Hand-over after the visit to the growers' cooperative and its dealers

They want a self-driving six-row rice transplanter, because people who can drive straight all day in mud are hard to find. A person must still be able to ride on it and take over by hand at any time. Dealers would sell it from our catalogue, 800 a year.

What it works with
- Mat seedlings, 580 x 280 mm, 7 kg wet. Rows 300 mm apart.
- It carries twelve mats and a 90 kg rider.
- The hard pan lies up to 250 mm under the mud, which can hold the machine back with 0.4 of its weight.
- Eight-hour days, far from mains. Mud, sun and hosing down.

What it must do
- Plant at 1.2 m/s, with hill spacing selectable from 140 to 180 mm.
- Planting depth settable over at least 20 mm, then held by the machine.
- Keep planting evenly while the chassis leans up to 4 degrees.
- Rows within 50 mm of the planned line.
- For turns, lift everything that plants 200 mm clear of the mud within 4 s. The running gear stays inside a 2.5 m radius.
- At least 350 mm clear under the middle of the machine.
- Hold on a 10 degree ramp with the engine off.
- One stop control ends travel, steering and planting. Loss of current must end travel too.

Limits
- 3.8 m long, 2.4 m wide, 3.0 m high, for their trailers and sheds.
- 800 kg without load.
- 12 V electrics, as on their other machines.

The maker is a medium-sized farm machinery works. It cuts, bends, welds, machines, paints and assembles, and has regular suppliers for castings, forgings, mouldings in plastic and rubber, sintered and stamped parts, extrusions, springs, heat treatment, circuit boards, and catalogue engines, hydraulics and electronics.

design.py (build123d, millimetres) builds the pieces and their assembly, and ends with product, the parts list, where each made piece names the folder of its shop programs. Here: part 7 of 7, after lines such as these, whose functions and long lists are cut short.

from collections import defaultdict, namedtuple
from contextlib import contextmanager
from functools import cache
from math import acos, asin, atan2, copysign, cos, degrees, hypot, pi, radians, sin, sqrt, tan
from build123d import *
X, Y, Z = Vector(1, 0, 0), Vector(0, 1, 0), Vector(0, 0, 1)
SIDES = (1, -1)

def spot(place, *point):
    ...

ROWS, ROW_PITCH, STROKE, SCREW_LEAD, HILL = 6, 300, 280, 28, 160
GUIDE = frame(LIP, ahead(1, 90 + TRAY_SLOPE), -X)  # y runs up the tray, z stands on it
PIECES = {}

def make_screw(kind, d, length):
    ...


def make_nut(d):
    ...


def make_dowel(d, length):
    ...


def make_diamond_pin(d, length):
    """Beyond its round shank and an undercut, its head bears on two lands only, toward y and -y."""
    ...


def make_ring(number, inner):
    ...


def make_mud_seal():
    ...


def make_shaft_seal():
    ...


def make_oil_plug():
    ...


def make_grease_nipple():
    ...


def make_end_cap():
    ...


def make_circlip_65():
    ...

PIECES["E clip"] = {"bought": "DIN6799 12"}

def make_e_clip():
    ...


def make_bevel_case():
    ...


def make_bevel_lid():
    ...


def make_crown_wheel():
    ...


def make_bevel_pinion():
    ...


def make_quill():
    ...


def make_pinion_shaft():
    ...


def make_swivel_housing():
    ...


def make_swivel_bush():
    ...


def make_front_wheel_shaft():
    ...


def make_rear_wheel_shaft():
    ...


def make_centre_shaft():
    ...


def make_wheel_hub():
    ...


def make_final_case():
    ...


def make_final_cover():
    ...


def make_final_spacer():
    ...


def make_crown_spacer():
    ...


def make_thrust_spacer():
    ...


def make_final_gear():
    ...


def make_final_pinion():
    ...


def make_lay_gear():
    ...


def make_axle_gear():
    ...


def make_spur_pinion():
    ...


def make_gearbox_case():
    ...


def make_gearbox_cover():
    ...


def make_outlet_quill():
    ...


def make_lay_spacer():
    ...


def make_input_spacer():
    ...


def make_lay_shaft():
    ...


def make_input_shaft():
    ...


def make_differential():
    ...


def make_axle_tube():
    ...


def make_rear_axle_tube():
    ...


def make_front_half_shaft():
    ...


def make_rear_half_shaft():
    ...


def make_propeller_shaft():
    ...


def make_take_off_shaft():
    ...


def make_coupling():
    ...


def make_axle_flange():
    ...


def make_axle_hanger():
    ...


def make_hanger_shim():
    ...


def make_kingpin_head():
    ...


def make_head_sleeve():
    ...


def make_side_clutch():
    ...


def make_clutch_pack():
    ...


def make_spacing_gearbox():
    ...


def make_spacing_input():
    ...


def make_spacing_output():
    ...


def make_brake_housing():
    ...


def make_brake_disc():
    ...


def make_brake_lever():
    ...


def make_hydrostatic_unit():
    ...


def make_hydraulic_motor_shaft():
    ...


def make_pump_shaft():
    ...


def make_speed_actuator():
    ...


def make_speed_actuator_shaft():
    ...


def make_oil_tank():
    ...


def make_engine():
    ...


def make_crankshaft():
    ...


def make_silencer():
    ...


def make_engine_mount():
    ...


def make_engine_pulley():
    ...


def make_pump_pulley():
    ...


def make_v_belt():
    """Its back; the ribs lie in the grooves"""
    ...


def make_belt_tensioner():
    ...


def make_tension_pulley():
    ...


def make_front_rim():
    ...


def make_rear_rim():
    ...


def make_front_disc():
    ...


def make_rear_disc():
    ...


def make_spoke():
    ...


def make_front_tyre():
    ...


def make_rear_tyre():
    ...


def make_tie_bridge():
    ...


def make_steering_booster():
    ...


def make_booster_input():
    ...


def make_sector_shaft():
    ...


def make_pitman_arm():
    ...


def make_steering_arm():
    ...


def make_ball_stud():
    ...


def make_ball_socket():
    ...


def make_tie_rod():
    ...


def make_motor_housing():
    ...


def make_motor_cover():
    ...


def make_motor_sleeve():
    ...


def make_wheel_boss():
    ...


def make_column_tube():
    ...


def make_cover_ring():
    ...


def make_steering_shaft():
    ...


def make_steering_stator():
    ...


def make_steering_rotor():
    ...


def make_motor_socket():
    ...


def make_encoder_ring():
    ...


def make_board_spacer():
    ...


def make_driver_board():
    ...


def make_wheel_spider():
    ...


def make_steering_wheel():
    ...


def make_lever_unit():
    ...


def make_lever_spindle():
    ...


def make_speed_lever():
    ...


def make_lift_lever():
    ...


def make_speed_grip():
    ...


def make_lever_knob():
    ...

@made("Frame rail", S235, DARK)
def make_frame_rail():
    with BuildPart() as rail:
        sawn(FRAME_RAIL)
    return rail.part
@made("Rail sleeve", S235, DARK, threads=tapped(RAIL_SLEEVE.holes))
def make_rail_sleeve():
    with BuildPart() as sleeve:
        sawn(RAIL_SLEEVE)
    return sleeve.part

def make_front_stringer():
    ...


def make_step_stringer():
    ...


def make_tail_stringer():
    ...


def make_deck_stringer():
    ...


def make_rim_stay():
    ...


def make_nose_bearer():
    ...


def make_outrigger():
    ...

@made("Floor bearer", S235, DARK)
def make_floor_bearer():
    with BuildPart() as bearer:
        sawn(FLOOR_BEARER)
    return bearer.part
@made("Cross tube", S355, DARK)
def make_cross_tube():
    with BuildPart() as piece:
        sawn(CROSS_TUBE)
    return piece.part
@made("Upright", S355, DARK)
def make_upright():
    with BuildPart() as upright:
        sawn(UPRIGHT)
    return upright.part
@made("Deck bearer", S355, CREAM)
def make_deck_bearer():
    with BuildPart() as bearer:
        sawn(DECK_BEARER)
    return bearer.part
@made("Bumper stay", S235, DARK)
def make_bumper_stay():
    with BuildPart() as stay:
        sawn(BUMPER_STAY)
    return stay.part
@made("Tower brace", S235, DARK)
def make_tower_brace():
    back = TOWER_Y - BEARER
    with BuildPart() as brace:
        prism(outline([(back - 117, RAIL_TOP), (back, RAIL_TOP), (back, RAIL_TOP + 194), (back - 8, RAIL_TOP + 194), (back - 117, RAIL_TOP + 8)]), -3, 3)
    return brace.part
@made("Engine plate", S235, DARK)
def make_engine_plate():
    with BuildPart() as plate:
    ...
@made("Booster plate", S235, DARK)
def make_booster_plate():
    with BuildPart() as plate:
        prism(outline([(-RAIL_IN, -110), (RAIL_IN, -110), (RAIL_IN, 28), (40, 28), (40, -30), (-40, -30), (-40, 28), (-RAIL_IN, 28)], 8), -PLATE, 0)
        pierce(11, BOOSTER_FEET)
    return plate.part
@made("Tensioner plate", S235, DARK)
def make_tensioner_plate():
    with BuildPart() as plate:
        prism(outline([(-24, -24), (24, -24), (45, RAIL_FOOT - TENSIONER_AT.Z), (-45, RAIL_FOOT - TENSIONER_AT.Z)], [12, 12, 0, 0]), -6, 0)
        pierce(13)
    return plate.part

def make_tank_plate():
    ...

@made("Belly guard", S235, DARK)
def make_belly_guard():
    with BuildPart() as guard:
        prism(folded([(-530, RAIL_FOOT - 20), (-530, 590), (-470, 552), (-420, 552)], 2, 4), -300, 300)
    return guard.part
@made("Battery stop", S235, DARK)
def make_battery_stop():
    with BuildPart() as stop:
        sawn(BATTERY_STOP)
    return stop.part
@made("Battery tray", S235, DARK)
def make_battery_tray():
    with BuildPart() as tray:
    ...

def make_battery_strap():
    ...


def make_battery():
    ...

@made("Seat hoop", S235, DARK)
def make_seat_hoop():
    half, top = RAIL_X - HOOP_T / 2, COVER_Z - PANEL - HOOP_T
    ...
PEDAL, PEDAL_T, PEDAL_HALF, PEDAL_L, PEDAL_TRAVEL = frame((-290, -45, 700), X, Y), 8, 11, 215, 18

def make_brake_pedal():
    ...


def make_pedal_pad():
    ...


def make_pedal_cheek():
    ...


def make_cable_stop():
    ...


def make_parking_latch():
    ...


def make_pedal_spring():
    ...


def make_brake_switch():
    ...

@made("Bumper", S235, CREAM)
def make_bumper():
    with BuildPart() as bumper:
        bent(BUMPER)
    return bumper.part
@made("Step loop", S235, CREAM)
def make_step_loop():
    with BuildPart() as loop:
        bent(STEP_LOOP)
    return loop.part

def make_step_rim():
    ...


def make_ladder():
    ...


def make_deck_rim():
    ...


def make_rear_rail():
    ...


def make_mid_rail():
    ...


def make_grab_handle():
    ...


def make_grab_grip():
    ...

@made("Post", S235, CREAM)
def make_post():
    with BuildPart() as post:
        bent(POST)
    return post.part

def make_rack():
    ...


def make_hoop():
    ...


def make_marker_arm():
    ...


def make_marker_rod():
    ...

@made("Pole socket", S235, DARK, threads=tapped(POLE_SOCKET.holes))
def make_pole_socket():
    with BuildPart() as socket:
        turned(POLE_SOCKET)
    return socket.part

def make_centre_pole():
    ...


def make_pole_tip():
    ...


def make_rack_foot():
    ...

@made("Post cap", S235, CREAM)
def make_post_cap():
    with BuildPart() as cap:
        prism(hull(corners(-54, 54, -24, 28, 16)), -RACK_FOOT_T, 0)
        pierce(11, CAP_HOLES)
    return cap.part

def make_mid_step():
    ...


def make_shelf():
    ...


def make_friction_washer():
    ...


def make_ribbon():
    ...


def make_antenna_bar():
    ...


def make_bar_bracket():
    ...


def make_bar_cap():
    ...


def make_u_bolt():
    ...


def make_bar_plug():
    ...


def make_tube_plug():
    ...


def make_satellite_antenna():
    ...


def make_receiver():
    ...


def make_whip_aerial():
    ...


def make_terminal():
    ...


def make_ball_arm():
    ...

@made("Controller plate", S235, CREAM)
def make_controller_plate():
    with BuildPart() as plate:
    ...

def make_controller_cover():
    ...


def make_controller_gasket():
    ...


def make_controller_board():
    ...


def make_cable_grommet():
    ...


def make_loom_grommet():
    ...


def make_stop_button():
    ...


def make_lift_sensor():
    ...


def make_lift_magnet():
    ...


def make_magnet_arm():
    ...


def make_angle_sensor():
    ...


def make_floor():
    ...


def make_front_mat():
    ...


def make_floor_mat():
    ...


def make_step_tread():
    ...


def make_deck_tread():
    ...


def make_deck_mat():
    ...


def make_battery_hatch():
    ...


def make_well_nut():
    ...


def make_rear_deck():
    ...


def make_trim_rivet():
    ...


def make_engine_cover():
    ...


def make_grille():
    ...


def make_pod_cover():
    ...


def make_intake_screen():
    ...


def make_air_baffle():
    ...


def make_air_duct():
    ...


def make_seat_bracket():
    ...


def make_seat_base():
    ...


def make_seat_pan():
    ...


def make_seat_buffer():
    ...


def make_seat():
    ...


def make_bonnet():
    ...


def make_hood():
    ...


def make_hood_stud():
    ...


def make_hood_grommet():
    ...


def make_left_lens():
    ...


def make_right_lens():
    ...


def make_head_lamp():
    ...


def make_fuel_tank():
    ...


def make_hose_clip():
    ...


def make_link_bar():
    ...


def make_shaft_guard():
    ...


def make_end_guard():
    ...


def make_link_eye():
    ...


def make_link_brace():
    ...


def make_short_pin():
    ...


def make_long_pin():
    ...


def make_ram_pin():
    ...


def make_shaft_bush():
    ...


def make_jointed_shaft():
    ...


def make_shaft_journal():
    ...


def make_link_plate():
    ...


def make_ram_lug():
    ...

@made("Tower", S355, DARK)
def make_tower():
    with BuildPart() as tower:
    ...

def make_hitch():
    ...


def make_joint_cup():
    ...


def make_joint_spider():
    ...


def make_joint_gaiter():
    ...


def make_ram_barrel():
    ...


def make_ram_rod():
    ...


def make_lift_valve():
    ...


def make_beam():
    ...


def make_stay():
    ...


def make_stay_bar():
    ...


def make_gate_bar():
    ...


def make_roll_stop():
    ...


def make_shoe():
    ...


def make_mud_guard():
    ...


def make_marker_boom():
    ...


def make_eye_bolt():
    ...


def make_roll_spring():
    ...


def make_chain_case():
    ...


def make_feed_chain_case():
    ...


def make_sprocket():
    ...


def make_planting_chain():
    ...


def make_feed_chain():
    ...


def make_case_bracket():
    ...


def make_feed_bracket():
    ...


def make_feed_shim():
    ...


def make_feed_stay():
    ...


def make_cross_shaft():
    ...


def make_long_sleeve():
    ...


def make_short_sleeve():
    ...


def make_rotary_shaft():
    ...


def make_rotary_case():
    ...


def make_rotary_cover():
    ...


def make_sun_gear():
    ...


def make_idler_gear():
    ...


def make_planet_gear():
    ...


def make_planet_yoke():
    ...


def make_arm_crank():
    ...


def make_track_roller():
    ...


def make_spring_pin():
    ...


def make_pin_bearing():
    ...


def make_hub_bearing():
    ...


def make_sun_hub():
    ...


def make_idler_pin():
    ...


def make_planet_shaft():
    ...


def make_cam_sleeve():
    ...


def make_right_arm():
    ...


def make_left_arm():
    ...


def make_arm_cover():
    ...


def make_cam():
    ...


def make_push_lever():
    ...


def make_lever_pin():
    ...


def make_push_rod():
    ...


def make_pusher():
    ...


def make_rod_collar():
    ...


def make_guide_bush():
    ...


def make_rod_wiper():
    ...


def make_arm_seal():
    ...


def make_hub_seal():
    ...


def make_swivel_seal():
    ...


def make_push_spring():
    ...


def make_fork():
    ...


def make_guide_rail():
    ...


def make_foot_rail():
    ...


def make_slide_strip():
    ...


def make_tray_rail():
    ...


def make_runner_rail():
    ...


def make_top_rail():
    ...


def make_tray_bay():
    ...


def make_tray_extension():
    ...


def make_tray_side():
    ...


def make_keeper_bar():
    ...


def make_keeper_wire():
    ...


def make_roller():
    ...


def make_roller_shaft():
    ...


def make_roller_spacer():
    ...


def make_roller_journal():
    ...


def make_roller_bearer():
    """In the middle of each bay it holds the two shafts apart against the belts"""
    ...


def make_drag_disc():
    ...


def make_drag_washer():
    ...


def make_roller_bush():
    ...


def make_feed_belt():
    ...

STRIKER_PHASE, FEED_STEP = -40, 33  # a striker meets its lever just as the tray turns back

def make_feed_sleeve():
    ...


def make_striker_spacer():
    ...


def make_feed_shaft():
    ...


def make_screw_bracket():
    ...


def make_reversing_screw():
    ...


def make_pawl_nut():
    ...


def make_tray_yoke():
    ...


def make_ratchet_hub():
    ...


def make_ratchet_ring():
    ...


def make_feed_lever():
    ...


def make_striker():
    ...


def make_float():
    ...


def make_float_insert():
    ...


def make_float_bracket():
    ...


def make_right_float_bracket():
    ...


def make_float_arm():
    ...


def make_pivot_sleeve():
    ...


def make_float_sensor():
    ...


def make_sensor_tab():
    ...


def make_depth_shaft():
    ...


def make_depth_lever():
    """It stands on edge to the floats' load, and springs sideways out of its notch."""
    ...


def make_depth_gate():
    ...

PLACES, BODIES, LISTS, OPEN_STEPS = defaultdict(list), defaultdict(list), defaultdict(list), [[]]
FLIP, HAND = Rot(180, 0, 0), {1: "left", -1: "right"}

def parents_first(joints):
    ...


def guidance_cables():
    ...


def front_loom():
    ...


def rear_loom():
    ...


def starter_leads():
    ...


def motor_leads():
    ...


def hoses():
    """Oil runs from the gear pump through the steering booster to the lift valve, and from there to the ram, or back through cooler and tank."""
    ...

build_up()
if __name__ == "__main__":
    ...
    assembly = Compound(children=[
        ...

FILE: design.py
        *[at * make_outrigger() for at in PLACES["Outrigger"]],  # Outrigger
        *[at * make_nose_bearer() for at in PLACES["Nose bearer"]],  # Nose bearer
        *[at * make_front_stringer() for at in PLACES["Front stringer"]],  # Front stringer
        *[at * make_step_stringer() for at in PLACES["Step stringer"]],  # Step stringer
        *[at * make_tail_stringer() for at in PLACES["Tail stringer"]],  # Tail stringer
        *[at * make_deck_stringer() for at in PLACES["Deck stringer"]],  # Deck stringer
        *[at * make_step_rim() for at in PLACES["Step rim"]],  # Step rim
        *[at * make_ladder() for at in PLACES["Ladder"]],  # Ladder
        *[at * make_marker_arm() for at in PLACES["Marker arm"]],  # Marker arm
        *[at * make_marker_rod() for at in PLACES["Marker rod"]],  # Marker rod
        *[at * make_deck_rim() for at in PLACES["Deck rim"]],  # Deck rim
        *[at * make_rim_stay() for at in PLACES["Rim stay"]],  # Rim stay
        *[at * make_mid_step() for at in PLACES["Mid step"]],  # Mid step
        *[at * make_tank_plate() for at in PLACES["Tank plate"]],  # Tank plate
        *[at * make_pedal_cheek() for at in PLACES["Pedal cheek"]],  # Pedal cheek
        *[at * make_cable_stop() for at in PLACES["Cable stop"]],  # Cable stop
        *[at * make_mid_rail() for at in PLACES["Mid rail"]],  # Mid rail
        *[at * make_rear_rail() for at in PLACES["Rear rail"]],  # Rear rail
        *[at * make_grab_handle() for at in PLACES["Grab handle"]],  # Grab handle
        *[at * make_tube_plug() for at in PLACES["Tube plug"]],  # Tube plug
        *[at * make_grab_grip() for at in PLACES["Grab grip"]],  # Grab grip
        *[at * make_tie_bridge() for at in PLACES["Tie bridge"]],  # Tie bridge
        *[at * make_engine_mount() for at in PLACES["Engine mount"]],  # Engine mount
        *[at * make_nut(8) for at in PLACES["Nut M8"]],  # Nut M8

        *[at * make_engine() for at in PLACES["Engine"]],  # Engine
        *[at * make_crankshaft() for at in PLACES["Crankshaft"]],  # Crankshaft
        *[at * make_engine_pulley() for at in PLACES["Engine pulley"]],  # Engine pulley
        *[at * make_screw("Washer bolt", 8, 20) for at in PLACES["Washer bolt M8x20"]],  # Washer bolt M8x20
        *[at * make_silencer() for at in PLACES["Silencer"]],  # Silencer
        *[at * make_screw("Bolt", 8, 20) for at in PLACES["Bolt M8x20"]],  # Bolt M8x20
        *[at * make_gearbox_case() for at in PLACES["Gearbox case"]],  # Gearbox case
        *[at * make_mud_seal() for at in PLACES["Mud seal"]],  # Mud seal
        *[at * make_differential() for at in PLACES["Differential"]],  # Differential
        *[at * make_crown_wheel() for at in PLACES["Crown wheel"]],  # Crown wheel
        *[at * make_axle_gear() for at in PLACES["Axle gear"]],  # Axle gear
        *[at * make_thrust_spacer() for at in PLACES["Thrust spacer"]],  # Thrust spacer
        *[at * make_ring("6207", True) for at in PLACES["Inner ring 6207"]],  # Inner ring 6207
        *[at * make_ring("6207", False) for at in PLACES["Outer ring 6207"]],  # Outer ring 6207
        *[at * make_lay_shaft() for at in PLACES["Lay shaft"]],  # Lay shaft
        *[at * make_spur_pinion() for at in PLACES["Spur pinion"]],  # Spur pinion
        *[at * make_lay_spacer() for at in PLACES["Lay spacer"]],  # Lay spacer
        *[at * make_lay_gear() for at in PLACES["Lay gear"]],  # Lay gear
        *[at * make_ring("6205", True) for at in PLACES["Inner ring 6205"]],  # Inner ring 6205
        *[at * make_ring("6205", False) for at in PLACES["Outer ring 6205"]],  # Outer ring 6205
        *[at * make_input_shaft() for at in PLACES["Input shaft"]],  # Input shaft
        *[at * make_input_spacer() for at in PLACES["Input spacer"]],  # Input spacer
        *[at * make_dowel(8, 24) for at in PLACES["Dowel 8x24"]],  # Dowel 8x24
        *[at * make_diamond_pin(8, 24) for at in PLACES["Diamond pin 8x24"]],  # Diamond pin 8x24
        *[at * make_gearbox_cover() for at in PLACES["Gearbox cover"]],  # Gearbox cover
        *[at * make_screw("Cap screw", 8, 30) for at in PLACES["Cap screw M8x30"]],  # Cap screw M8x30
        *[at * make_oil_plug() for at in PLACES["Oil plug"]],  # Oil plug
        *[at * make_pinion_shaft() for at in PLACES["Pinion shaft"]],  # Pinion shaft
        *[at * make_outlet_quill() for at in PLACES["Outlet quill"]],  # Outlet quill
        *[at * make_ring("NUP205", True) for at in PLACES["Inner ring NUP205"]],  # Inner ring NUP205
        *[at * make_ring("NUP205", False) for at in PLACES["Outer ring NUP205"]],  # Outer ring NUP205
        *[at * make_bevel_pinion() for at in PLACES["Bevel pinion"]],  # Bevel pinion
        *[at * make_screw("Cap screw", 8, 25) for at in PLACES["Cap screw M8x25"]],  # Cap screw M8x25
        *[at * make_front_half_shaft() for at in PLACES["Front half shaft"]],  # Front half shaft
        *[at * make_dowel(12, 24) for at in PLACES["Dowel 12x24"]],  # Dowel 12x24
        *[at * make_diamond_pin(12, 24) for at in PLACES["Diamond pin 12x24"]],  # Diamond pin 12x24
        *[at * make_axle_tube() for at in PLACES["Axle tube"]],  # Axle tube
        *[at * make_axle_hanger() for at in PLACES["Axle hanger"]],  # Axle hanger
        *[at * make_axle_flange() for at in PLACES["Axle flange"]],  # Axle flange
        *[at * make_kingpin_head() for at in PLACES["Kingpin head"]],  # Kingpin head
        *[at * make_head_sleeve() for at in PLACES["Head sleeve"]],  # Head sleeve
        *[at * make_bevel_case() for at in PLACES["Bevel case"]],  # Bevel case
        *[at * make_end_cap() for at in PLACES["End cap"]],  # End cap
        *[at * make_front_wheel_shaft() for at in PLACES["Front wheel shaft"]],  # Front wheel shaft
        *[at * make_crown_spacer() for at in PLACES["Crown spacer"]],  # Crown spacer
        *[at * make_bevel_lid() for at in PLACES["Bevel lid"]],  # Bevel lid
        *[at * make_quill() for at in PLACES["Quill"]],  # Quill
        *[at * make_steering_arm() for at in PLACES["Steering arm"]],  # Steering arm
        *[at * make_swivel_seal() for at in PLACES["Swivel seal"]],  # Swivel seal
        *[at * make_swivel_housing() for at in PLACES["Swivel housing"]],  # Swivel housing
        *[at * make_swivel_bush() for at in PLACES["Swivel bush"]],  # Swivel bush
        *[at * make_grease_nipple() for at in PLACES["Grease nipple"]],  # Grease nipple
        *[at * make_circlip_65() for at in PLACES["Circlip 65"]],  # Circlip 65
        *[at * make_screw("Cap screw", 8, 20) for at in PLACES["Cap screw M8x20"]],  # Cap screw M8x20
        *[at * make_hydrostatic_unit() for at in PLACES["Hydrostatic unit"]],  # Hydrostatic unit
        *[at * make_hydraulic_motor_shaft() for at in PLACES["Hydraulic motor shaft"]],  # Hydraulic motor shaft
        *[at * make_pump_shaft() for at in PLACES["Pump shaft"]],  # Pump shaft
        *[at * make_screw("Cap screw", 8, 80) for at in PLACES["Cap screw M8x80"]],  # Cap screw M8x80
        *[at * make_speed_actuator() for at in PLACES["Speed actuator"]],  # Speed actuator
        *[at * make_speed_actuator_shaft() for at in PLACES["Speed actuator shaft"]],  # Speed actuator shaft
        *[at * make_screw("Cap screw", 6, 20) for at in PLACES["Cap screw M6x20"]],  # Cap screw M6x20
        *[at * make_pump_pulley() for at in PLACES["Pump pulley"]],  # Pump pulley
        *[at * make_hanger_shim() for at in PLACES["Hanger shim"]],  # Hanger shim
        *[at * make_screw("Bolt", 12, 35) for at in PLACES["Bolt M12x35"]],  # Bolt M12x35
        *[at * make_coupling() for at in PLACES["Coupling"]],  # Coupling
        *[at * make_propeller_shaft() for at in PLACES["Propeller shaft"]],  # Propeller shaft
        *[at * make_centre_shaft() for at in PLACES["Centre shaft"]],  # Centre shaft
        *[at * make_spacing_gearbox() for at in PLACES["Spacing gearbox"]],  # Spacing gearbox
        *[at * make_spacing_input() for at in PLACES["Spacing input"]],  # Spacing input
        *[at * make_spacing_output() for at in PLACES["Spacing output"]],  # Spacing output
        *[at * make_screw("Cap screw", 10, 35) for at in PLACES["Cap screw M10x35"]],  # Cap screw M10x35
        *[at * make_brake_housing() for at in PLACES["Brake housing"]],  # Brake housing
        *[at * make_brake_disc() for at in PLACES["Brake disc"]],  # Brake disc
        *[at * make_brake_lever() for at in PLACES["Brake lever"]],  # Brake lever
        *[at * make_side_clutch() for at in PLACES["Side clutch"]],  # Side clutch
        *[at * make_clutch_pack() for at in PLACES["Clutch pack"]],  # Clutch pack
        *[at * make_screw("Cap screw", 8, 100) for at in PLACES["Cap screw M8x100"]],  # Cap screw M8x100
        *[at * make_rear_axle_tube() for at in PLACES["Rear axle tube"]],  # Rear axle tube
        *[at * make_final_case() for at in PLACES["Final case"]],  # Final case
        *[at * make_final_pinion() for at in PLACES["Final pinion"]],  # Final pinion
        *[at * make_rear_wheel_shaft() for at in PLACES["Rear wheel shaft"]],  # Rear wheel shaft
        *[at * make_final_gear() for at in PLACES["Final gear"]],  # Final gear
        *[at * make_final_spacer() for at in PLACES["Final spacer"]],  # Final spacer
        *[at * make_final_cover() for at in PLACES["Final cover"]],  # Final cover
        *[at * make_rear_half_shaft() for at in PLACES["Rear half shaft"]],  # Rear half shaft
        *[at * make_v_belt() for at in PLACES["V belt"]],  # V belt
        *[at * make_belt_tensioner() for at in PLACES["Belt tensioner"]],  # Belt tensioner
        *[at * make_tension_pulley() for at in PLACES["Tension pulley"]],  # Tension pulley
        *[at * make_screw("Bolt", 12, 25) for at in PLACES["Bolt M12x25"]],  # Bolt M12x25
        *[at * make_steering_booster() for at in PLACES["Steering booster"]],  # Steering booster
        *[at * make_booster_input() for at in PLACES["Booster input"]],  # Booster input
        *[at * make_sector_shaft() for at in PLACES["Sector shaft"]],  # Sector shaft
        *[at * make_screw("Bolt", 10, 20) for at in PLACES["Bolt M10x20"]],  # Bolt M10x20
        *[at * make_angle_sensor() for at in PLACES["Angle sensor"]],  # Angle sensor
        *[at * make_screw("Cap screw", 5, 10) for at in PLACES["Cap screw M5x10"]],  # Cap screw M5x10
        *[at * make_pitman_arm() for at in PLACES["Pitman arm"]],  # Pitman arm
        *[at * make_screw("Washer bolt", 10, 25) for at in PLACES["Washer bolt M10x25"]],  # Washer bolt M10x25
        *[at * make_tie_rod() for at in PLACES["Tie rod"]],  # Tie rod
        *[at * make_ball_socket() for at in PLACES["Ball socket"]],  # Ball socket
        *[at * make_ball_stud() for at in PLACES["Ball stud"]],  # Ball stud
        *[at * make_nut(10) for at in PLACES["Nut M10"]],  # Nut M10
        *[at * make_lift_sensor() for at in PLACES["Lift sensor"]],  # Lift sensor
        *[at * make_shaft_bush() for at in PLACES["Shaft bush"]],  # Shaft bush
        *[at * make_take_off_shaft() for at in PLACES["Take off shaft"]],  # Take off shaft
        *[at * make_joint_cup() for at in PLACES["Joint cup"]],  # Joint cup
        *[at * make_link_bar() for at in PLACES["Link bar"]],  # Link bar
        *[at * make_link_eye() for at in PLACES["Link eye"]],  # Link eye
        *[at * make_link_plate() for at in PLACES["Link plate"]],  # Link plate
        *[at * make_shaft_guard() for at in PLACES["Shaft guard"]],  # Shaft guard
        *[at * make_ram_lug() for at in PLACES["Ram lug"]],  # Ram lug
        *[at * make_end_guard() for at in PLACES["End guard"]],  # End guard
        *[at * make_jointed_shaft() for at in PLACES["Jointed shaft"]],  # Jointed shaft
        *[at * make_shaft_journal() for at in PLACES["Shaft journal"]],  # Shaft journal
        *[at * make_dowel(5, 30) for at in PLACES["Dowel 5x30"]],  # Dowel 5x30
        *[at * make_joint_gaiter() for at in PLACES["Joint gaiter"]],  # Joint gaiter
        *[at * make_joint_spider() for at in PLACES["Joint spider"]],  # Joint spider
        *[at * make_ram_barrel() for at in PLACES["Ram barrel"]],  # Ram barrel
        *[at * make_ram_rod() for at in PLACES["Ram rod"]],  # Ram rod
        *[at * make_link_brace() for at in PLACES["Link brace"]],  # Link brace
        *[at * make_magnet_arm() for at in PLACES["Magnet arm"]],  # Magnet arm
        *[at * make_lift_magnet() for at in PLACES["Lift magnet"]],  # Lift magnet
        *[at * make_long_pin() for at in PLACES["Long pin"]],  # Long pin
        *[at * make_e_clip() for at in PLACES["E clip"]],  # E clip
        *[at * make_ram_pin() for at in PLACES["Ram pin"]],  # Ram pin
        *[at * make_beam() for at in PLACES["Beam"]],  # Beam
        *[at * make_stay() for at in PLACES["Stay"]],  # Stay
        *[at * make_stay_bar() for at in PLACES["Stay bar"]],  # Stay bar
        *[at * make_gate_bar() for at in PLACES["Gate bar"]],  # Gate bar
        *[at * make_case_bracket() for at in PLACES["Case bracket"]],  # Case bracket
        *[at * make_feed_bracket() for at in PLACES["Feed bracket"]],  # Feed bracket
        *[at * make_screw_bracket() for at in PLACES["Screw bracket"]],  # Screw bracket
        *[at * make_feed_stay() for at in PLACES["Feed stay"]],  # Feed stay
        *[at * make_roll_stop() for at in PLACES["Roll stop"]],  # Roll stop
        *[at * make_sensor_tab() for at in PLACES["Sensor tab"]],  # Sensor tab
        *[at * make_mud_guard() for at in PLACES["Mud guard"]],  # Mud guard
        *[at * make_marker_boom() for at in PLACES["Marker boom"]],  # Marker boom
        *[at * make_float_sensor() for at in PLACES["Float sensor"]],  # Float sensor
        *[at * make_depth_shaft() for at in PLACES["Depth shaft"]],  # Depth shaft
        *[at * make_float_arm() for at in PLACES["Float arm"]],  # Float arm
        *[at * make_depth_lever() for at in PLACES["Depth lever"]],  # Depth lever
        *[at * make_depth_gate() for at in PLACES["Depth gate"]],  # Depth gate
        *[at * make_feed_sleeve() for at in PLACES["Feed sleeve"]],  # Feed sleeve
        *[at * make_feed_shim() for at in PLACES["Feed shim"]],  # Feed shim
        *[at * make_hitch() for at in PLACES["Hitch"]],  # Hitch
        *[at * make_eye_bolt() for at in PLACES["Eye bolt"]],  # Eye bolt
        *[at * make_nut(6) for at in PLACES["Nut M6"]],  # Nut M6
        *[at * make_roll_spring() for at in PLACES["Roll spring"]],  # Roll spring
        *[at * make_sprocket() for at in PLACES["Sprocket"]],  # Sprocket
        *[at * make_ring("6005", True) for at in PLACES["Inner ring 6005"]],  # Inner ring 6005
        *[at * make_ring("6005", False) for at in PLACES["Outer ring 6005"]],  # Outer ring 6005
        *[at * make_feed_chain() for at in PLACES["Feed chain"]],  # Feed chain
        *[at * make_feed_chain_case() for at in PLACES["Feed chain case"]],  # Feed chain case
        *[at * make_shaft_seal() for at in PLACES["Shaft seal"]],  # Shaft seal
        *[at * make_dowel(6, 20) for at in PLACES["Dowel 6x20"]],  # Dowel 6x20
        *[at * make_diamond_pin(6, 20) for at in PLACES["Diamond pin 6x20"]],  # Diamond pin 6x20
        *[at * make_screw("Cap screw", 6, 40) for at in PLACES["Cap screw M6x40"]],  # Cap screw M6x40
        *[at * make_planting_chain() for at in PLACES["Planting chain"]],  # Planting chain
        *[at * make_chain_case() for at in PLACES["Chain case"]],  # Chain case
        *[at * make_rotary_shaft() for at in PLACES["Rotary shaft"]],  # Rotary shaft
        *[at * make_sun_hub() for at in PLACES["Sun hub"]],  # Sun hub
        *[at * make_hub_seal() for at in PLACES["Hub seal"]],  # Hub seal
        *[at * make_rotary_case() for at in PLACES["Rotary case"]],  # Rotary case
        *[at * make_hub_bearing() for at in PLACES["Hub bearing"]],  # Hub bearing
        *[at * make_pin_bearing() for at in PLACES["Pin bearing"]],  # Pin bearing
        *[at * make_dowel(5, 16) for at in PLACES["Dowel 5x16"]],  # Dowel 5x16
        *[at * make_diamond_pin(5, 16) for at in PLACES["Diamond pin 5x16"]],  # Diamond pin 5x16
        *[at * make_sun_gear() for at in PLACES["Sun gear"]],  # Sun gear
        *[at * make_idler_pin() for at in PLACES["Idler pin"]],  # Idler pin
        *[at * make_idler_gear() for at in PLACES["Idler gear"]],  # Idler gear
        *[at * make_planet_gear() for at in PLACES["Planet gear"]],  # Planet gear
        *[at * make_planet_yoke() for at in PLACES["Planet yoke"]],  # Planet yoke
        *[at * make_spring_pin() for at in PLACES["Spring pin"]],  # Spring pin
        *[at * make_rotary_cover() for at in PLACES["Rotary cover"]],  # Rotary cover
        *[at * make_planet_shaft() for at in PLACES["Planet shaft"]],  # Planet shaft
        *[at * make_arm_crank() for at in PLACES["Arm crank"]],  # Arm crank
        *[at * make_track_roller() for at in PLACES["Track roller"]],  # Track roller
        *[at * make_screw("Cap screw", 5, 20) for at in PLACES["Cap screw M5x20"]],  # Cap screw M5x20
        *[at * make_left_arm() for at in PLACES["Left arm"]],  # Left arm
        *[at * make_guide_bush() for at in PLACES["Guide bush"]],  # Guide bush
        *[at * make_rod_wiper() for at in PLACES["Rod wiper"]],  # Rod wiper
        *[at * make_rod_collar() for at in PLACES["Rod collar"]],  # Rod collar
        *[at * make_push_spring() for at in PLACES["Push spring"]],  # Push spring
        *[at * make_push_rod() for at in PLACES["Push rod"]],  # Push rod
        *[at * make_pusher() for at in PLACES["Pusher"]],  # Pusher
        *[at * make_push_lever() for at in PLACES["Push lever"]],  # Push lever
        *[at * make_lever_pin() for at in PLACES["Lever pin"]],  # Lever pin
        *[at * make_cam_sleeve() for at in PLACES["Cam sleeve"]],  # Cam sleeve
        *[at * make_cam() for at in PLACES["Cam"]],  # Cam
        *[at * make_arm_cover() for at in PLACES["Arm cover"]],  # Arm cover
        *[at * make_arm_seal() for at in PLACES["Arm seal"]],  # Arm seal
        *[at * make_screw("Bolt", 4, 10) for at in PLACES["Bolt M4x10"]],  # Bolt M4x10
        *[at * make_fork() for at in PLACES["Fork"]],  # Fork
        *[at * make_screw("Button screw", 5, 8) for at in PLACES["Button screw M5x8"]],  # Button screw M5x8
        *[at * make_screw("Washer bolt", 6, 12) for at in PLACES["Washer bolt M6x12"]],  # Washer bolt M6x12
        *[at * make_right_arm() for at in PLACES["Right arm"]],  # Right arm
        *[at * make_float() for at in PLACES["Float"]],  # Float
        *[at * make_float_insert() for at in PLACES["Float insert"]],  # Float insert
        *[at * make_float_bracket() for at in PLACES["Float bracket"]],  # Float bracket
        *[at * make_right_float_bracket() for at in PLACES["Right float bracket"]],  # Right float bracket
        *[at * make_screw("Bolt", 6, 12) for at in PLACES["Bolt M6x12"]],  # Bolt M6x12
        *[at * make_pivot_sleeve() for at in PLACES["Pivot sleeve"]],  # Pivot sleeve
        *[at * make_short_sleeve() for at in PLACES["Short sleeve"]],  # Short sleeve
        *[at * make_long_sleeve() for at in PLACES["Long sleeve"]],  # Long sleeve
        *[at * make_cross_shaft() for at in PLACES["Cross shaft"]],  # Cross shaft
        *[at * make_striker_spacer() for at in PLACES["Striker spacer"]],  # Striker spacer
        *[at * make_reversing_screw() for at in PLACES["Reversing screw"]],  # Reversing screw
        *[at * make_pawl_nut() for at in PLACES["Pawl nut"]],  # Pawl nut
        *[at * make_striker() for at in PLACES["Striker"]],  # Striker
        *[at * make_feed_shaft() for at in PLACES["Feed shaft"]],  # Feed shaft
        *[at * make_guide_rail() for at in PLACES["Guide rail"]],  # Guide rail
        *[at * make_screw("Cap screw", 6, 8) for at in PLACES["Cap screw M6x8"]],  # Cap screw M6x8
        *[at * make_tray_bay() for at in PLACES["Tray bay"]],  # Tray bay
        *[at * make_foot_rail() for at in PLACES["Foot rail"]],  # Foot rail
        *[at * make_tray_rail() for at in PLACES["Tray rail"]],  # Tray rail
        *[at * make_top_rail() for at in PLACES["Top rail"]],  # Top rail
        *[at * make_screw("Tapping screw", 4.8, 13) for at in PLACES["Tapping screw 4.8x13"]],  # Tapping screw 4.8x13
        *[at * make_slide_strip() for at in PLACES["Slide strip"]],  # Slide strip
        *[at * make_runner_rail() for at in PLACES["Runner rail"]],  # Runner rail
        *[at * make_tray_extension() for at in PLACES["Tray extension"]],  # Tray extension
        *[at * make_feed_belt() for at in PLACES["Feed belt"]],  # Feed belt
        *[at * make_roller() for at in PLACES["Roller"]],  # Roller
        *[at * make_roller_bearer() for at in PLACES["Roller bearer"]],  # Roller bearer
        *[at * make_roller_journal() for at in PLACES["Roller journal"]],  # Roller journal
        *[at * make_screw("Tapping screw", 4.8, 19) for at in PLACES["Tapping screw 4.8x19"]],  # Tapping screw 4.8x19
        *[at * make_roller_spacer() for at in PLACES["Roller spacer"]],  # Roller spacer
        *[at * make_ratchet_ring() for at in PLACES["Ratchet ring"]],  # Ratchet ring
        *[at * make_ratchet_hub() for at in PLACES["Ratchet hub"]],  # Ratchet hub
        *[at * make_feed_lever() for at in PLACES["Feed lever"]],  # Feed lever
        *[at * make_dowel(8, 70) for at in PLACES["Dowel 8x70"]],  # Dowel 8x70
        *[at * make_roller_shaft() for at in PLACES["Roller shaft"]],  # Roller shaft
        *[at * make_keeper_bar() for at in PLACES["Keeper bar"]],  # Keeper bar
        *[at * make_keeper_wire() for at in PLACES["Keeper wire"]],  # Keeper wire
        *[at * make_roller_bush() for at in PLACES["Roller bush"]],  # Roller bush
        *[at * make_tray_side() for at in PLACES["Tray side"]],  # Tray side
        *[at * make_screw("Bolt", 6, 16) for at in PLACES["Bolt M6x16"]],  # Bolt M6x16
        *[at * make_drag_washer() for at in PLACES["Drag washer"]],  # Drag washer
        *[at * make_drag_disc() for at in PLACES["Drag disc"]],  # Drag disc
        *[at * make_screw("Washer bolt", 6, 16) for at in PLACES["Washer bolt M6x16"]],  # Washer bolt M6x16
        *[at * make_shoe() for at in PLACES["Shoe"]],  # Shoe
        *[at * make_tray_yoke() for at in PLACES["Tray yoke"]],  # Tray yoke
        *[at * make_screw("Bolt", 6, 40) for at in PLACES["Bolt M6x40"]],  # Bolt M6x40
        *[at * make_screw("Bolt", 6, 50) for at in PLACES["Bolt M6x50"]],  # Bolt M6x50
        *[at * make_short_pin() for at in PLACES["Short pin"]],  # Short pin
        *[at * make_cable_grommet() for at in PLACES["Cable grommet"]],  # Cable grommet
        *[at * make_loom_grommet() for at in PLACES["Loom grommet"]],  # Loom grommet
        *[at * make_board_spacer() for at in PLACES["Board spacer"]],  # Board spacer
        *[at * make_controller_board() for at in PLACES["Controller board"]],  # Controller board
        *[at * make_screw("Pan screw", 3, 12) for at in PLACES["Pan screw M3x12"]],  # Pan screw M3x12
        *[at * make_battery() for at in PLACES["Battery"]],  # Battery
        *[at * make_battery_strap() for at in PLACES["Battery strap"]],  # Battery strap
        *[at * make_lift_valve() for at in PLACES["Lift valve"]],  # Lift valve
        *[at * make_oil_tank() for at in PLACES["Oil tank"]],  # Oil tank
        *[at * make_screw("Bolt", 8, 16) for at in PLACES["Bolt M8x16"]],  # Bolt M8x16
        *[at * make_air_baffle() for at in PLACES["Air baffle"]],  # Air baffle
        *[at * make_air_duct() for at in PLACES["Air duct"]],  # Air duct
        *[at * make_dowel(8, 16) for at in PLACES["Dowel 8x16"]],  # Dowel 8x16
        *[at * make_floor() for at in PLACES["Floor"]],  # Floor
        *[at * make_fuel_tank() for at in PLACES["Fuel tank"]],  # Fuel tank
        *[at * make_screw("Washer bolt", 6, 20) for at in PLACES["Washer bolt M6x20"]],  # Washer bolt M6x20
        *[at * make_hose_clip() for at in PLACES["Hose clip"]],  # Hose clip
        *[at * make_screw("Cap screw", 8, 10) for at in PLACES["Cap screw M8x10"]],  # Cap screw M8x10
        *[at * make_brake_pedal() for at in PLACES["Brake pedal"]],  # Brake pedal
        *[at * make_pedal_pad() for at in PLACES["Pedal pad"]],  # Pedal pad
        *[at * make_dowel(10, 20) for at in PLACES["Dowel 10x20"]],  # Dowel 10x20
        *[at * make_pedal_spring() for at in PLACES["Pedal spring"]],  # Pedal spring
        *[at * make_brake_switch() for at in PLACES["Brake switch"]],  # Brake switch
        *[at * make_bonnet() for at in PLACES["Bonnet"]],  # Bonnet
        *[at * make_head_lamp() for at in PLACES["Head lamp"]],  # Head lamp
        *[at * make_nut(4) for at in PLACES["Nut M4"]],  # Nut M4
        *[at * make_hood_grommet() for at in PLACES["Hood grommet"]],  # Hood grommet
        *[at * make_hood() for at in PLACES["Hood"]],  # Hood
        *[at * make_hood_stud() for at in PLACES["Hood stud"]],  # Hood stud
        *[at * make_left_lens() for at in PLACES["Left lens"]],  # Left lens
        *[at * make_right_lens() for at in PLACES["Right lens"]],  # Right lens
        *[at * make_rear_deck() for at in PLACES["Rear deck"]],  # Rear deck
        *[at * make_trim_rivet() for at in PLACES["Trim rivet"]],  # Trim rivet
        *[at * make_deck_mat() for at in PLACES["Deck mat"]],  # Deck mat
        *[at * make_well_nut() for at in PLACES["Well nut"]],  # Well nut
        *[at * make_battery_hatch() for at in PLACES["Battery hatch"]],  # Battery hatch
        *[at * make_screw("Button screw", 5, 16) for at in PLACES["Button screw M5x16"]],  # Button screw M5x16
        *[at * make_screw("Washer bolt", 6, 70) for at in PLACES["Washer bolt M6x70"]],  # Washer bolt M6x70
        *[at * make_front_mat() for at in PLACES["Front mat"]],  # Front mat
        *[at * make_floor_mat() for at in PLACES["Floor mat"]],  # Floor mat
        *[at * make_step_tread() for at in PLACES["Step tread"]],  # Step tread
        *[at * make_deck_tread() for at in PLACES["Deck tread"]],  # Deck tread
        *[at * make_screw("Washer bolt", 6, 60) for at in PLACES["Washer bolt M6x60"]],  # Washer bolt M6x60
        *[at * make_parking_latch() for at in PLACES["Parking latch"]],  # Parking latch
        *[at * make_screw("Bolt", 6, 25) for at in PLACES["Bolt M6x25"]],  # Bolt M6x25
        *[at * make_engine_cover() for at in PLACES["Engine cover"]],  # Engine cover
        *[at * make_stop_button() for at in PLACES["Stop button"]],  # Stop button
        *[at * make_grille() for at in PLACES["Grille"]],  # Grille
        *[at * make_intake_screen() for at in PLACES["Intake screen"]],  # Intake screen
        *[at * make_pod_cover() for at in PLACES["Pod cover"]],  # Pod cover
        *[at * make_screw("Button screw", 6, 16) for at in PLACES["Button screw M6x16"]],  # Button screw M6x16
        *[at * make_seat_bracket() for at in PLACES["Seat bracket"]],  # Seat bracket
        *[at * make_seat_buffer() for at in PLACES["Seat buffer"]],  # Seat buffer
        *[at * make_seat_base() for at in PLACES["Seat base"]],  # Seat base
        *[at * make_seat_pan() for at in PLACES["Seat pan"]],  # Seat pan
        *[at * make_seat() for at in PLACES["Seat"]],  # Seat
        *[at * make_friction_washer() for at in PLACES["Friction washer"]],  # Friction washer
        *[at * make_centre_pole() for at in PLACES["Centre pole"]],  # Centre pole
        *[at * make_pole_tip() for at in PLACES["Pole tip"]],  # Pole tip
        *[at * make_column_tube() for at in PLACES["Column tube"]],  # Column tube
        *[at * make_lever_unit() for at in PLACES["Lever unit"]],  # Lever unit
        *[at * make_lever_spindle() for at in PLACES["Lever spindle"]],  # Lever spindle
        *[at * make_lift_lever() for at in PLACES["Lift lever"]],  # Lift lever
        *[at * make_lever_knob() for at in PLACES["Lever knob"]],  # Lever knob
        *[at * make_speed_lever() for at in PLACES["Speed lever"]],  # Speed lever
        *[at * make_speed_grip() for at in PLACES["Speed grip"]],  # Speed grip
        *[at * make_motor_housing() for at in PLACES["Motor housing"]],  # Motor housing
        *[at * make_driver_board() for at in PLACES["Driver board"]],  # Driver board
        *[at * make_motor_socket() for at in PLACES["Motor socket"]],  # Motor socket
        *[at * make_steering_stator() for at in PLACES["Steering stator"]],  # Steering stator
        *[at * make_motor_sleeve() for at in PLACES["Motor sleeve"]],  # Motor sleeve
        *[at * make_steering_rotor() for at in PLACES["Steering rotor"]],  # Steering rotor
        *[at * make_encoder_ring() for at in PLACES["Encoder ring"]],  # Encoder ring
        *[at * make_steering_shaft() for at in PLACES["Steering shaft"]],  # Steering shaft
        *[at * make_motor_cover() for at in PLACES["Motor cover"]],  # Motor cover
        *[at * make_cover_ring() for at in PLACES["Cover ring"]],  # Cover ring
        *[at * make_screw("Cap screw", 4, 12) for at in PLACES["Cap screw M4x12"]],  # Cap screw M4x12
        *[at * make_screw("Set screw", 6, 10) for at in PLACES["Set screw M6x10"]],  # Set screw M6x10
        *[at * make_wheel_boss() for at in PLACES["Wheel boss"]],  # Wheel boss
        *[at * make_wheel_spider() for at in PLACES["Wheel spider"]],  # Wheel spider
        *[at * make_steering_wheel() for at in PLACES["Steering wheel"]],  # Steering wheel
        *[at * make_rack_foot() for at in PLACES["Rack foot"]],  # Rack foot
        *[at * make_rack() for at in PLACES["Rack"]],  # Rack
        *[at * make_hoop() for at in PLACES["Hoop"]],  # Hoop
        *[at * make_screw("Bolt", 10, 35) for at in PLACES["Bolt M10x35"]],  # Bolt M10x35
        *[at * make_shelf() for at in PLACES["Shelf"]],  # Shelf
        *[at * make_screw("Bolt", 8, 45) for at in PLACES["Bolt M8x45"]],  # Bolt M8x45
        *[at * make_bar_bracket() for at in PLACES["Bar bracket"]],  # Bar bracket
        *[at * make_u_bolt() for at in PLACES["U bolt"]],  # U bolt
        *[at * make_antenna_bar() for at in PLACES["Antenna bar"]],  # Antenna bar
        *[at * make_receiver() for at in PLACES["Receiver"]],  # Receiver
        *[at * make_screw("Bolt", 6, 35) for at in PLACES["Bolt M6x35"]],  # Bolt M6x35
        *[at * make_whip_aerial() for at in PLACES["Whip aerial"]],  # Whip aerial
        *[at * make_satellite_antenna() for at in PLACES["Satellite antenna"]],  # Satellite antenna
        *[at * make_bar_plug() for at in PLACES["Bar plug"]],  # Bar plug
        *[at * make_bar_cap() for at in PLACES["Bar cap"]],  # Bar cap
        *[at * make_ribbon() for at in PLACES["Ribbon"]],  # Ribbon
        *[at * make_ball_arm() for at in PLACES["Ball arm"]],  # Ball arm
        *[at * make_terminal() for at in PLACES["Terminal"]],  # Terminal
        *[at * make_controller_gasket() for at in PLACES["Controller gasket"]],  # Controller gasket
        *[at * make_controller_cover() for at in PLACES["Controller cover"]],  # Controller cover
        *[at * make_screw("Pan screw", 4, 10) for at in PLACES["Pan screw M4x10"]],  # Pan screw M4x10
        *[at * make_wheel_hub() for at in PLACES["Wheel hub"]],  # Wheel hub
        *[at * make_front_disc() for at in PLACES["Front disc"]],  # Front disc
        *[at * make_front_rim() for at in PLACES["Front rim"]],  # Front rim
        *[at * make_front_tyre() for at in PLACES["Front tyre"]],  # Front tyre
        *[at * make_screw("Bolt", 12, 20) for at in PLACES["Bolt M12x20"]],  # Bolt M12x20
        *[at * make_rear_disc() for at in PLACES["Rear disc"]],  # Rear disc
        *[at * make_spoke() for at in PLACES["Spoke"]],  # Spoke
        *[at * make_rear_rim() for at in PLACES["Rear rim"]],  # Rear rim
        *[at * make_rear_tyre() for at in PLACES["Rear tyre"]],  # Rear tyre
    ])

    product = {
        "name": "Self-driving six-row rice transplanter",
        "yearly": 800,
        "pieces": PIECES,
        "bodies": BODIES,
        **LISTS,
        "joints": parents_first(LISTS["joints"]),
        "order": OPEN_STEPS[0],
        # Supply: a 12 V 45 Ah battery, charged at 20 A over the starter leads; its tap (35 A fuse) feeds the controller at J1 with 12 A on average, 27 A with everything on, and 37 A for the seconds of a steering peak.
        # Logic rail, 5 A fuse, through the key switch: processor, receiver 0.5 A (J3), terminal 1.2 A (J4), lamps 1 A (J5); 5 V for both levers and the steering sensor (J5), and the lift and float sensors (J7).
        # Drive rail, through the 30 A relay that the stop button (J7) drops and the processor watches: steering motor 10 A (15 A fuse, J2, three half bridges on the driver board, CAN),
        # lift valve and planting clutch 2 A each (7.5 A fuse), side clutches 2 A each (7.5 A fuse), all on low-side switches (J6); ignition and starter relay 1 A (J6) and the cooler's fan 2 A (J7) on a 5 A fuse.
        # Speed actuator 3 A (5 A fuse on the drive rail, through the brake switch on J5, to J4, CAN): without current it lets go, and the swash plate springs to neutral. The brake itself needs no current.
        "harnesses": [*guidance_cables(), front_loom(), rear_loom(), starter_leads(), *motor_leads(), *hoses()],
        "rolls": {"along": -Y, "driven_by": "left rear wheel", "wheels": [[f"{HAND[s]} {end} wheel", f"{end.title()} tyre-{k + 1}"] for end in ("front", "rear") for k, s in enumerate(SIDES)]},
        "tools": [{"on": "Tray bay-3", "at": spot(GUIDE, 0, 320, 20), "payload_kg": 42}],
        "carries": [{"on": ["Seat-1"], "newtons": 900}, {"on": ["Step tread-1"], "newtons": 1000}, *[{"on": [f"Shelf-{k}"], "newtons": 70} for k in (1, 2, 3, 4)], {"on": [f"Tray bay-{k + 1}" for k in range(ROWS)], "newtons": 420}],
        "show": [
            {"move": {"steering": 500, "engine": 360}, "seconds": 0.8},
            {"move": {"steering": -300, "engine": 720}, "seconds": 1},
            {"move": {"steering": 0, "lift": -18, "swash plate": 12, "engine": 1080}, "seconds": 1},
            {"move": {"left rear wheel": 9, "mat feed": FEED_STEP, "engine": 1170}, "seconds": 0.2, "steady": True},
            {"move": {"left rear wheel": 220, "planter roll": 3, "engine": 2520}, "seconds": 3, "steady": True},
            {"move": {"lift": 26, "planter roll": 0, "swash plate": 0, "engine": 2880}, "seconds": 1.4},
            {"move": {"brake pedal": PEDAL_TRAVEL, "engine": 3060}, "seconds": 0.4},
        ],
        "spec": {"grams": 700000, "volts": 12},
    }
